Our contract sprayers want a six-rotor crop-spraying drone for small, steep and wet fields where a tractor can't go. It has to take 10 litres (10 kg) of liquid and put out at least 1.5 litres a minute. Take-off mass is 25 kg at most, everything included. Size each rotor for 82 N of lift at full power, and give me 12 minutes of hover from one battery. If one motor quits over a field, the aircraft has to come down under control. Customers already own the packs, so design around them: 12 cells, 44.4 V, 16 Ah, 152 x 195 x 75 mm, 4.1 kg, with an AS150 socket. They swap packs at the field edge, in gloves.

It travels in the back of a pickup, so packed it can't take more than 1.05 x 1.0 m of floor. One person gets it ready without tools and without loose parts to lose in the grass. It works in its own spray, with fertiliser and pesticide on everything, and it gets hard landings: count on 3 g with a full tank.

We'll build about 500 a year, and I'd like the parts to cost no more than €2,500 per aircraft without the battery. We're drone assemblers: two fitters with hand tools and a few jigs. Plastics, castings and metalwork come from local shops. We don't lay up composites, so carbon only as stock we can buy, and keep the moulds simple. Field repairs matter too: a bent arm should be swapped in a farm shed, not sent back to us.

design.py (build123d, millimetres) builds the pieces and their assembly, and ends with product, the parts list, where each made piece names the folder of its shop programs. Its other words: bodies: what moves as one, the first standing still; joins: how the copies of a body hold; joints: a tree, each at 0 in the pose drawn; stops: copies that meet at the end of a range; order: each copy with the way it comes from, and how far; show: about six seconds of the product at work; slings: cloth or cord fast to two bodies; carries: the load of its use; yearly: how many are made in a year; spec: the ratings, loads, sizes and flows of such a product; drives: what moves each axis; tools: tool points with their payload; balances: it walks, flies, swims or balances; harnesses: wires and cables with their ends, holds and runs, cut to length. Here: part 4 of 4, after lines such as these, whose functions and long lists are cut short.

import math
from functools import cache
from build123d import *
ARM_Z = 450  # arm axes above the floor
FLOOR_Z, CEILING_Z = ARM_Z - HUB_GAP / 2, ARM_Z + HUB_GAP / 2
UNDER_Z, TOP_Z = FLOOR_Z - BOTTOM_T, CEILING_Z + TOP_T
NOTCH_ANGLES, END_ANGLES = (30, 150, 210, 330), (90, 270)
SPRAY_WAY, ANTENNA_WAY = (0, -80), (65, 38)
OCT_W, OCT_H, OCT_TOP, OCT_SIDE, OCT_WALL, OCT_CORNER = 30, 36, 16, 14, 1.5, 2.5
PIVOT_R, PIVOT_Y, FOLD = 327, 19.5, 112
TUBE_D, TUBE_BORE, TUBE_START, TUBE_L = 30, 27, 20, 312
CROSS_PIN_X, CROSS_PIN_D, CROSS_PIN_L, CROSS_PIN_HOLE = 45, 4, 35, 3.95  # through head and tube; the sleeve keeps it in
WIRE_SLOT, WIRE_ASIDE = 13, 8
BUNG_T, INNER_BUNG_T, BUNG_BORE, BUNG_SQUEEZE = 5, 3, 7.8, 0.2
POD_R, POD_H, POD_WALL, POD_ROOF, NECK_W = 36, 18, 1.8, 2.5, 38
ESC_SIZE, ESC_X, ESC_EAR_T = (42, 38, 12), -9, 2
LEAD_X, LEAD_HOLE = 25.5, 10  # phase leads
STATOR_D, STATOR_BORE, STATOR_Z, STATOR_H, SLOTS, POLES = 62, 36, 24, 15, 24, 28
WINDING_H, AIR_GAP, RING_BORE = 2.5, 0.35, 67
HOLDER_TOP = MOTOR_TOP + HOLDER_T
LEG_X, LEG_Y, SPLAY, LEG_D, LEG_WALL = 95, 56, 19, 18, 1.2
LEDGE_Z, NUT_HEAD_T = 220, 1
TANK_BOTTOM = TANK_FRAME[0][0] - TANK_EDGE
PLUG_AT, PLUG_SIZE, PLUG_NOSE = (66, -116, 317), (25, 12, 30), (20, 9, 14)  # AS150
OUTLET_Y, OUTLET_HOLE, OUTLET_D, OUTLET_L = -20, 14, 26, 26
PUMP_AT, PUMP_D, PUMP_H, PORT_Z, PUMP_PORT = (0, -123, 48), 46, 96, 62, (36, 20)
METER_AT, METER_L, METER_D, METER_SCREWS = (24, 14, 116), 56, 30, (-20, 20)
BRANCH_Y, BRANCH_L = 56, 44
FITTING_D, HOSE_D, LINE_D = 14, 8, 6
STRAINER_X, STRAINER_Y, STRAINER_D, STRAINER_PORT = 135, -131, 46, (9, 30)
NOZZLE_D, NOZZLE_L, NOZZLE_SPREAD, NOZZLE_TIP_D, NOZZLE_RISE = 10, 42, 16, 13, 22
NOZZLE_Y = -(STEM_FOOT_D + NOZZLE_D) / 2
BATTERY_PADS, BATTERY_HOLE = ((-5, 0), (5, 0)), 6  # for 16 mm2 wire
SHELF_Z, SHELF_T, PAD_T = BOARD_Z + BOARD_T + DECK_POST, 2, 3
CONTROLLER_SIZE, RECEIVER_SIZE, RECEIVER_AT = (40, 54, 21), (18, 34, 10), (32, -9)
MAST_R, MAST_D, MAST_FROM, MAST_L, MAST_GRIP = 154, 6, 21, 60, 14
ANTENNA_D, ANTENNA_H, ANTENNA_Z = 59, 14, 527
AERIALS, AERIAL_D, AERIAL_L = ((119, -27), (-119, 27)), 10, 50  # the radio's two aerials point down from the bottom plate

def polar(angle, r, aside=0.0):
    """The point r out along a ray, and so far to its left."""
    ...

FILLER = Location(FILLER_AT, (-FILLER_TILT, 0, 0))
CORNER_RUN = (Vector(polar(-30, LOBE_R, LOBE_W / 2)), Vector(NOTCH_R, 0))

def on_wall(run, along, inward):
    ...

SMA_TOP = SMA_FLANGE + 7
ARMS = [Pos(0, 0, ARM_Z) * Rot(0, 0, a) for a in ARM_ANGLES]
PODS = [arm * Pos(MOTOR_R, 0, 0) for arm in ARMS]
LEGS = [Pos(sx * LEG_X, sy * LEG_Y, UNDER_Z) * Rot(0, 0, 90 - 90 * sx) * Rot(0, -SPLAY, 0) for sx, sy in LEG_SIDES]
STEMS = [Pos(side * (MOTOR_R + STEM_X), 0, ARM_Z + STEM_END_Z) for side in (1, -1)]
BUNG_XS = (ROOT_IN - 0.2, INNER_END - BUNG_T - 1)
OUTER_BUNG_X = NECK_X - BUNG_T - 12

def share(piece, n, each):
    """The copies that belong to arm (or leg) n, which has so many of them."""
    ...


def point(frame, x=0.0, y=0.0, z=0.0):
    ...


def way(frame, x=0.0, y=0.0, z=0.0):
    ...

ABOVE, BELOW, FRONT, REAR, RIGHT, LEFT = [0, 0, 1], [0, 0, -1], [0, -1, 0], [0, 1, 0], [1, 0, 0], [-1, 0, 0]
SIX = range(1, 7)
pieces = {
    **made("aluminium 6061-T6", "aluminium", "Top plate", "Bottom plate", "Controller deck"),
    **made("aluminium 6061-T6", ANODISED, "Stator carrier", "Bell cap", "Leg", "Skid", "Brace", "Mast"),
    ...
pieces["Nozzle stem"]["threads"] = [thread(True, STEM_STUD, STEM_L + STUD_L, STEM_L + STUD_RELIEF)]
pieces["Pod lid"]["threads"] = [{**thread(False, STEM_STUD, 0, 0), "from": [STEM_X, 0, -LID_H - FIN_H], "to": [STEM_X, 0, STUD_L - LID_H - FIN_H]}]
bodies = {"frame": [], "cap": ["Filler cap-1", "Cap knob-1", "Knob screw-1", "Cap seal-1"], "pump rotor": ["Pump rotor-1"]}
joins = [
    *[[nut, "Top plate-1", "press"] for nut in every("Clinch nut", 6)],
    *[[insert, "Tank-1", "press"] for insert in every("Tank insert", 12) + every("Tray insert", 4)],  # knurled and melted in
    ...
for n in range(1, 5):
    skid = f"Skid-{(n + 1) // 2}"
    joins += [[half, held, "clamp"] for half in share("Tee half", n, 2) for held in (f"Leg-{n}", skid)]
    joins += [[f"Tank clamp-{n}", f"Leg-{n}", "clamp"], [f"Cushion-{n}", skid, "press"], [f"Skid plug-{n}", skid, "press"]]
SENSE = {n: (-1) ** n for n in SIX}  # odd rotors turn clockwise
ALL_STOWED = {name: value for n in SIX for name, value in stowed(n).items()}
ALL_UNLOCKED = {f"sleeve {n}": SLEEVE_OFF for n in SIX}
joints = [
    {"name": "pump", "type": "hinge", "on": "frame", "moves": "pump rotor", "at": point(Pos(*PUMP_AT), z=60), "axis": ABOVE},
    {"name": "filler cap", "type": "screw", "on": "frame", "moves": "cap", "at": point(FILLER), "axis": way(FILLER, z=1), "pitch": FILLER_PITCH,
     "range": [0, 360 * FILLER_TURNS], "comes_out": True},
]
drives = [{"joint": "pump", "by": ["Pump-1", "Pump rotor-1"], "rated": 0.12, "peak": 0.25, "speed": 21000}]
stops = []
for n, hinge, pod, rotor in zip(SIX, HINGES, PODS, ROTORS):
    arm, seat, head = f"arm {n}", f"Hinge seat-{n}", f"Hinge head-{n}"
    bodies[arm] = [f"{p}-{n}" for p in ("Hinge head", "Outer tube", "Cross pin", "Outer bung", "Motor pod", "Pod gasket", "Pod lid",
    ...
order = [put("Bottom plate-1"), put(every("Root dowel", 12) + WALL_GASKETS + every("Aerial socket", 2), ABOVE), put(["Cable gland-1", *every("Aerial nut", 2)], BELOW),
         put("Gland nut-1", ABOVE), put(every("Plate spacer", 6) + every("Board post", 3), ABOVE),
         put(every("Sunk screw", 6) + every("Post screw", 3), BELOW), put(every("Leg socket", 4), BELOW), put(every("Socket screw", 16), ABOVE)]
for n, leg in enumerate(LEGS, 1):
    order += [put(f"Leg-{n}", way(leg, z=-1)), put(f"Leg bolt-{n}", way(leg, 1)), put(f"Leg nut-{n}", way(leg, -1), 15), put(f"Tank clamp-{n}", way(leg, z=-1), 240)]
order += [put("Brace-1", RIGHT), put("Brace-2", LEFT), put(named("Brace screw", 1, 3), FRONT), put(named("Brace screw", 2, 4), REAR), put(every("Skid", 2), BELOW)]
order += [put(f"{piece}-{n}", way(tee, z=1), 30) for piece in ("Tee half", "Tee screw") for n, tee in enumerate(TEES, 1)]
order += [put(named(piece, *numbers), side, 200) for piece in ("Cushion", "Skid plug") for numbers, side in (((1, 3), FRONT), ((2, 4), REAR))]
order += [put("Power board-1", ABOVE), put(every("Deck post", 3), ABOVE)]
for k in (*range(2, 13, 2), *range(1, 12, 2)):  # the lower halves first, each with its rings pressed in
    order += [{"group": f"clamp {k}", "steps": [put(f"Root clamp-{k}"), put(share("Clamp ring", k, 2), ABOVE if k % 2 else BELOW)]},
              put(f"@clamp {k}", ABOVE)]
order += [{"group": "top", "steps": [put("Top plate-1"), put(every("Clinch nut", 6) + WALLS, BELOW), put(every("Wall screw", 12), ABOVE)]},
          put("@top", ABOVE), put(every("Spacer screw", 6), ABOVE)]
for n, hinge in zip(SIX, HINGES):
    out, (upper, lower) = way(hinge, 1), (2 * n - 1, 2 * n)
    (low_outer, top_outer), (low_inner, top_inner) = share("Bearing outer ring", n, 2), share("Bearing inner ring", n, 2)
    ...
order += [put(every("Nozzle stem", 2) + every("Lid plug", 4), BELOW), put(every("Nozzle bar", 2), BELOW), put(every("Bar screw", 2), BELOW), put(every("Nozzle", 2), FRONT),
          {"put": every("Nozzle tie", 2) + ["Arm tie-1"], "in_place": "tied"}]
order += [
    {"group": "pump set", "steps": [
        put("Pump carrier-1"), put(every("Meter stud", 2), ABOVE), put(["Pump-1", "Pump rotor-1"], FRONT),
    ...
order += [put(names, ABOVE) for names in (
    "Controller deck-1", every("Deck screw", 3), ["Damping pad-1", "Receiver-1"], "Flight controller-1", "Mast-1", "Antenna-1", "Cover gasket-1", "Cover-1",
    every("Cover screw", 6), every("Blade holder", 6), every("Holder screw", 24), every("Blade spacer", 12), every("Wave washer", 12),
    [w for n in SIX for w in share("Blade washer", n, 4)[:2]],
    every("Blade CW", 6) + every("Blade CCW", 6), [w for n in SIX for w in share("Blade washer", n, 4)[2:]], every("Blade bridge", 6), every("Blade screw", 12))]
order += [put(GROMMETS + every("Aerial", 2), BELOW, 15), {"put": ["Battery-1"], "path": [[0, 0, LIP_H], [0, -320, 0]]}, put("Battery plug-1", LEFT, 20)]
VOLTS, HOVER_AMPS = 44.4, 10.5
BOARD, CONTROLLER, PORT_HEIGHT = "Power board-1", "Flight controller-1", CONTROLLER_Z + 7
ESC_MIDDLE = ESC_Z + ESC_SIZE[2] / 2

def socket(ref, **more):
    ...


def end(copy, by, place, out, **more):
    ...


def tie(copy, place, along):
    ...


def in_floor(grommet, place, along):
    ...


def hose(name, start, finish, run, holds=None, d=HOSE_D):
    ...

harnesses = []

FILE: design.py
for n, arm, pod in zip(SIX, ARMS, PODS):
    esc, inboard, outboard = f"Speed controller-{n}", ESC_X - ESC_SIZE[0] / 2, ESC_X + ESC_SIZE[0] / 2
    leads = {str(k): point(pod, inboard, y, ESC_MIDDLE + z) for k, (y, z) in enumerate(((-2.5, 0), (2.5, 0), (-0.8, 4), (0.8, 4)), 1)}
    harnesses += [
        {"name": f"Arm {n}", "after": f"@drive {n}",
         "ends": {**{name: socket(f"J{row + n}", keyed="faces its own arm", after=f"Root nut-{2 * n}", fitted_in_place=True) for name, row in (("power", 10), ("signal", 20))},
                  "esc": end(esc, "lead", point(pod, inboard, 0, ESC_MIDDLE + 1), way(pod, -1), pins=leads)},
         "holds": {**{name: {"by": bung, "at": point(arm, x + INNER_BUNG_T / 2, WIRE_ASIDE), "along": way(arm, 1)}
                      for name, bung, x in zip(("root", "hinge"), share("Inner bung", n, 2), BUNG_XS)},
                   "tip": {"by": f"Outer bung-{n}", "at": point(pod, OUTER_BUNG_X + BUNG_T / 2), "along": way(arm, 1)}},
         "runs": [["power", 26.5, "root"], ["signal", 37, "root"],
                  {"via": ["root", 226, "hinge", 363, point(arm, PIVOT_R + CROSS_PIN_X, WIRE_ASIDE), "tip"], "cover": "braid"}, ["tip", 29.5, "esc"]],
         "wires": [["GND", "power.1", "esc.1", "AWG12 silicone black", HOVER_AMPS], [f"ARM{n}", "power.2", "esc.2", "AWG12 silicone red", HOVER_AMPS],
                   [f"PWM{n}", "signal.1", "esc.3", "AWG26 silicone white"], ["GND", "signal.2", "esc.4", "AWG26 silicone black"]]},
        {"name": f"Motor {n}", "after": esc,
         "ends": {"coils": end(f"Stator-{n}", "lead", point(pod, LEAD_X, 0, STATOR_Z - WINDING_H), BELOW,
                               pins={str(k): point(pod * Pos(LEAD_X, 0, STATOR_Z - WINDING_H), *polar(120 * k - 60, 2.2)) for k in (1, 2, 3)}),
                  "esc": end(esc, "solder", point(pod, outboard, 0, ESC_MIDDLE + 0.6), way(pod, 1), row=way(pod, y=-1), pitch=4)},
         "holds": {"roof": {"by": "glue", "on": f"Motor pod-{n}", "at": point(pod, LEAD_X, 0, POD_H - 2), "along": BELOW}},  # silicone seals the way
         "runs": [["coils", 5.5, "roof", 27, "esc"]],
         "wires": [[f"{phase}{n}", f"coils.{k}", f"esc.{k}", f"AWG14 silicone {colour}", 16] for k, phase, colour in zip((1, 2, 3), "UVW", ("blue", "yellow", "orange"))]}]

LINK_NETS = ["GND", "PWM4", "PWM5", "PWM6", "FLOW", "PUMP_PWM", "VSENSE", "+5V", "PWM1", "PWM2", "PWM3", "GND"]
LINK_WIRES = {"+5V": ["AWG26 red", 0.85], "GND": ["AWG26 black", 0.45]}
FRONT_LEFT_LEG = LEGS[2]
harnesses += [
    {"name": "Battery lead", "after": BOARD,  # soldered to the board on the bench; its contacts pass the gland, and the hood latches on behind it
     "ends": {"plus": socket("J1", out=BELOW), "minus": socket("J2", out=BELOW),
              "plug": end("Battery-1", "AS150", point(Pos(*PLUG_AT), -PLUG_SIZE[2]), LEFT, drawn="Battery plug-1", after="Battery plug-1", row=REAR, fitted_in_place=True)},
     "holds": {**{name: {"by": "Cable gland-1", "at": [*pad, UNDER_Z - 17], "along": BELOW} for name, pad in zip(("red", "black"), BATTERY_PADS)},
               "fork": {"at": [0, -32, 376], "along": FRONT}},
     "runs": [["plus", 29, "red", 51, "fork"], ["minus", 29, "black", 51, "fork"], ["fork", 180, [-10, -100, 376], [-12, PLUG_AT[1] - 6, 338], "plug"]],
     "wires": [["VBAT", "plug.2", "plus.1", "16 mm2 silicone red", 64], ["GND", "plug.1", "minus.1", "16 mm2 silicone black", 64]]},
    {"name": "Controller link", "after": "Deck post-1",
     "ends": {"board": socket("J4"), "fc": end(CONTROLLER, "JST GH 12", (-CONTROLLER_SIZE[0] / 2, 12, PORT_HEIGHT), LEFT, row=REAR, after=CONTROLLER)},
     "runs": [["board", 75, "fc"]],
     "wires": [[net, f"board.{k}", f"fc.{k}", *LINK_WIRES.get(net, ["AWG28 white"])] for k, net in enumerate(LINK_NETS, 1)]},
    {"name": "Receiver", "after": CONTROLLER,
     "ends": {"radio": end("Receiver-1", "JST GH 3", (RECEIVER_AT[0], RECEIVER_AT[1] - RECEIVER_SIZE[1] / 2, SHELF_Z + SHELF_T + 5), FRONT, row=RIGHT),
              "fc": end(CONTROLLER, "JST GH 3", (8, -CONTROLLER_SIZE[1] / 2, PORT_HEIGHT), FRONT, row=LEFT)},
     "runs": [["radio", 45, "fc"]],
     "wires": [["+5V", "fc.1", "radio.1", "AWG28 red", 0.14], ["SBUS", "fc.2", "radio.2", "AWG28 white"], ["GND", "fc.3", "radio.3", "AWG28 black", 0.14]]},
    {"name": "Antenna", "after": "Antenna-1",
     "ends": {"puck": end("Antenna-1", "lead", (MAST_R, ANTENNA_D / 2, ANTENNA_Z + ANTENNA_H / 2), REAR),
              "fc": end(CONTROLLER, "JST GH 4", (8, CONTROLLER_SIZE[1] / 2, PORT_HEIGHT), REAR, row=RIGHT)},
     "holds": {"wall": {"by": "tape", "on": "Corner wall-1", "at": [*polar(NOTCH_ANGLES[0], *on_wall(CORNER_RUN, 20, -1.8)), ARM_Z], "along": BELOW},
               "floor": in_floor("Small grommet-1", ANTENNA_WAY, ABOVE)},
     "runs": [["puck", 108, [MAST_R - 6, 50, 515], "wall", 130, [127, 40, 420], [114, 36, 399], [88, 34, 398], "floor", 96, [58, 42, 452], [22, 52, 464], "fc"]],
     "cables": [{"kind": "4x0.14 twisted-pair cable", "d": 3.8, "from": "puck", "to": "fc",
                 "cores": [["+5V", "1", "1", "red", 0.1], ["CAN_H", "2", "2", "white"], ["CAN_L", "3", "3", "yellow"], ["GND", "4", "4", "black", 0.1]]}]},
    {"name": "Spray", "after": "Ledge screw-1",
     "ends": {"board": socket("J3"), "pump": end("Pump-1", "lead", point(Pos(*PUMP_AT), 0.5 - PUMP_D / 2, 0, PUMP_H - 12), LEFT, row=ABOVE, pitch=2),
              "meter": end("Flow meter-1", "lead", point(Pos(*METER_AT), -METER_D / 2), LEFT, row=ABOVE, pitch=1.5)},
     "holds": {**{name: tie("Leg-3", point(FRONT_LEFT_LEG, 0, LEG_D / 2 + 2.6, -down), way(FRONT_LEFT_LEG, z=-1))
                  for name, down in (("top", 62), ("upper", 112), ("middle", 170), ("lower", 265))},
               "floor": in_floor("Grommet-1", SPRAY_WAY, BELOW), "fork": {"at": [-110, -80, 128], "along": RIGHT}},
     "runs": [{"via": ["board", 25, "floor", 160, [-25, -84, 403], [-90, -75, 400], "top", 50.5, "upper", 58.5, "middle",
                       98, [-163, -74, 232], "lower", 115, [-165, -74, 132], "fork"], "cover": "braid"},
              ["fork", 105, "pump"], ["fork", 175, [-65, -40, 120], [-35, METER_AT[1], METER_AT[2]], "meter"]],
     "wires": [["PUMP", "board.1", "pump.1", "AWG20 silicone red", 1.4], ["GND", "board.4", "pump.2", "AWG20 silicone black", 1.4],
               ["PUMP_LINE", "board.2", "pump.3", "AWG26 silicone white"], ["METER_5V", "board.3", "meter.1", "AWG26 silicone red", 0.02],
               ["FLOW_LINE", "board.5", "meter.2", "AWG26 silicone yellow"], ["GND", "board.6", "meter.3", "AWG26 silicone black", 0.02]]}]
RECEIVER_TOP = SHELF_Z + SHELF_T + RECEIVER_SIZE[2]
for n, (x, y), side, aside, leaving, run in ((1, AERIALS[0], 1, -10, RIGHT, [76, [56, -26, 456]]),
                                             (2, AERIALS[1], -1, 12, REAR, [152, [20, 36, 466], [-50, 36, 460]])):
    harnesses.append(
        {"name": f"Aerial {n}", "after": f"Aerial nut-{n}",
         "ends": {"radio": end("Receiver-1", "U.FL", (RECEIVER_AT[0], RECEIVER_AT[1] + aside, RECEIVER_TOP), ABOVE, exit=leaving, after=CONTROLLER, keyed="either way round"),
                  "jack": end(f"Aerial socket-{n}", "lead", (x, y, FLOOR_Z + SMA_TOP), ABOVE)},
         "holds": {"tape": {"by": "tape", "on": "Bottom plate-1", "at": [80 * side, -33 * side, FLOOR_Z + 0.7], "along": [side, 0, 0]}},  # clear of the hatch's edge
         "runs": [["radio", *run, "tape", 58, "jack"]], "cables": [{"kind": "coax", "d": 1.13, "from": "radio", "to": "jack"}]})

# The liquid runs from the tank through pump and flow meter to a tee, and on each side through a strainer to a nozzle
PUMP_MOUTH_Y, STRAINER_MOUTH_Y = PUMP_AT[1] + PUMP_PORT[1], STRAINER_Y + STRAINER_PORT[1]
harnesses += [
    hose("Suction hose", ("Tank outlet-1", (0, OUTLET_Y, TANK_BOTTOM - OUTLET_L), BELOW), ("Pump-1", (-PUMP_PORT[0], PUMP_MOUTH_Y, PORT_Z), REAR), [120]),
    hose("Pressure hose", ("Pump-1", (PUMP_PORT[0], PUMP_MOUTH_Y, PORT_Z), REAR), ("Flow meter-1", point(Pos(*METER_AT), y=-METER_L / 2), FRONT), [112])]
for n, arm, leg, side, branch, span, sag in ((1, 1, 1, 1, 210, 386, 78), (2, 4, 3, -1, 255, 378, 64)):
    strainer, outward, under_tube = f"Strainer bowl-{n}", [side, 0, 0], ARM_Z - (TUBE_D + LINE_D) / 2
    harnesses += [
        hose(f"Branch hose {n}", ("Branch tee-1", (METER_AT[0] + side * BRANCH_L / 2, BRANCH_Y, METER_AT[2]), outward),
             (strainer, (side * (STRAINER_X - STRAINER_PORT[0]), STRAINER_MOUTH_Y, PORT_Z), REAR), [branch, [side * 105, 15, 98]], d=LINE_D),
        hose(f"Nozzle hose {n}", (strainer, (side * (STRAINER_X + STRAINER_PORT[0]), STRAINER_MOUTH_Y, PORT_Z), REAR),
             (f"Nozzle-{n}", point(STEMS[n - 1], 0, NOZZLE_Y, NOZZLE_RISE), ABOVE),
             [143, [side * 178, -45, 100], "leg", 336, [side * 160, -35, 300], [side * 190, -10, 400],
              "root", span, [side * 290, 0, 414], [side * 440, 0, ARM_Z - sag], "tip", 218],
             {"leg": tie(f"Leg-{leg}", point(LEGS[leg - 1], 0, side * (LEG_D + LINE_D) / 2, -290), way(LEGS[leg - 1], z=1)),
              "root": tie(f"Inner tube-{arm}", (side * 240, 0, ARM_Z - (OCT_H + LINE_D) / 2), outward),
              "tip": tie(f"Outer tube-{arm}", (side * 575, 0, under_tube), outward)}, LINE_D)]

HOVER = {f"rotor {n}": SENSE[n] * 1800 for n in SIX}
product = {
    "name": "Hexacopter crop sprayer, 10 litres",
    "yearly": 500,
    "pieces": pieces,
    "bodies": bodies,
    "joins": joins,
    "joints": joints,
    "stops": stops,
    "drives": drives,
    "slings": [["Cap strap-1", "frame", "cap"]],  # the cap turns in the strap's eye
    "tools": [{"on": "Tank-1", "at": [0, 0, LEDGE_Z], "payload_kg": 10}],
    "balances": True,  # it flies
    "carries": [{"on": ["Tank-1"], "newtons": 100}],
    "harnesses": harnesses,
    "order": order,
    "show": [
        {"move": {**HOVER, "pump": 1800}, "seconds": 3, "steady": True},
        {"move": {name: value + HOVER.get(name, 0) for name, value in ALL_STOWED.items()}, "seconds": 1},
        {"move": ALL_UNLOCKED, "seconds": 1},
        {"move": {f"fold {n}": FOLD for n in SIX}, "seconds": 1.5},
    ],
    # 25 kg at take-off less 10 kg of liquid; each rotor lifts 82 N at full power
    "spec": {"grams": 15000, "volts": VOLTS, "watts": 2850, "run_hours": 0.2,
             "loads": [{"on": "Blade holder-1", "newtons": 82, "way": ABOVE, "at": point(PODS[0], z=HOLDER_TOP)},
                       {"in": "Tank-1", "bar": 0.03}],  # it is vented and bears only the liquid's head
             "flows": [{"of": "water", "bar": 0.03, "in": point(FILLER, z=-20), "out": [0, OUTLET_Y, TANK_BOTTOM - OUTLET_L + 2], "bore": 4}]},
}
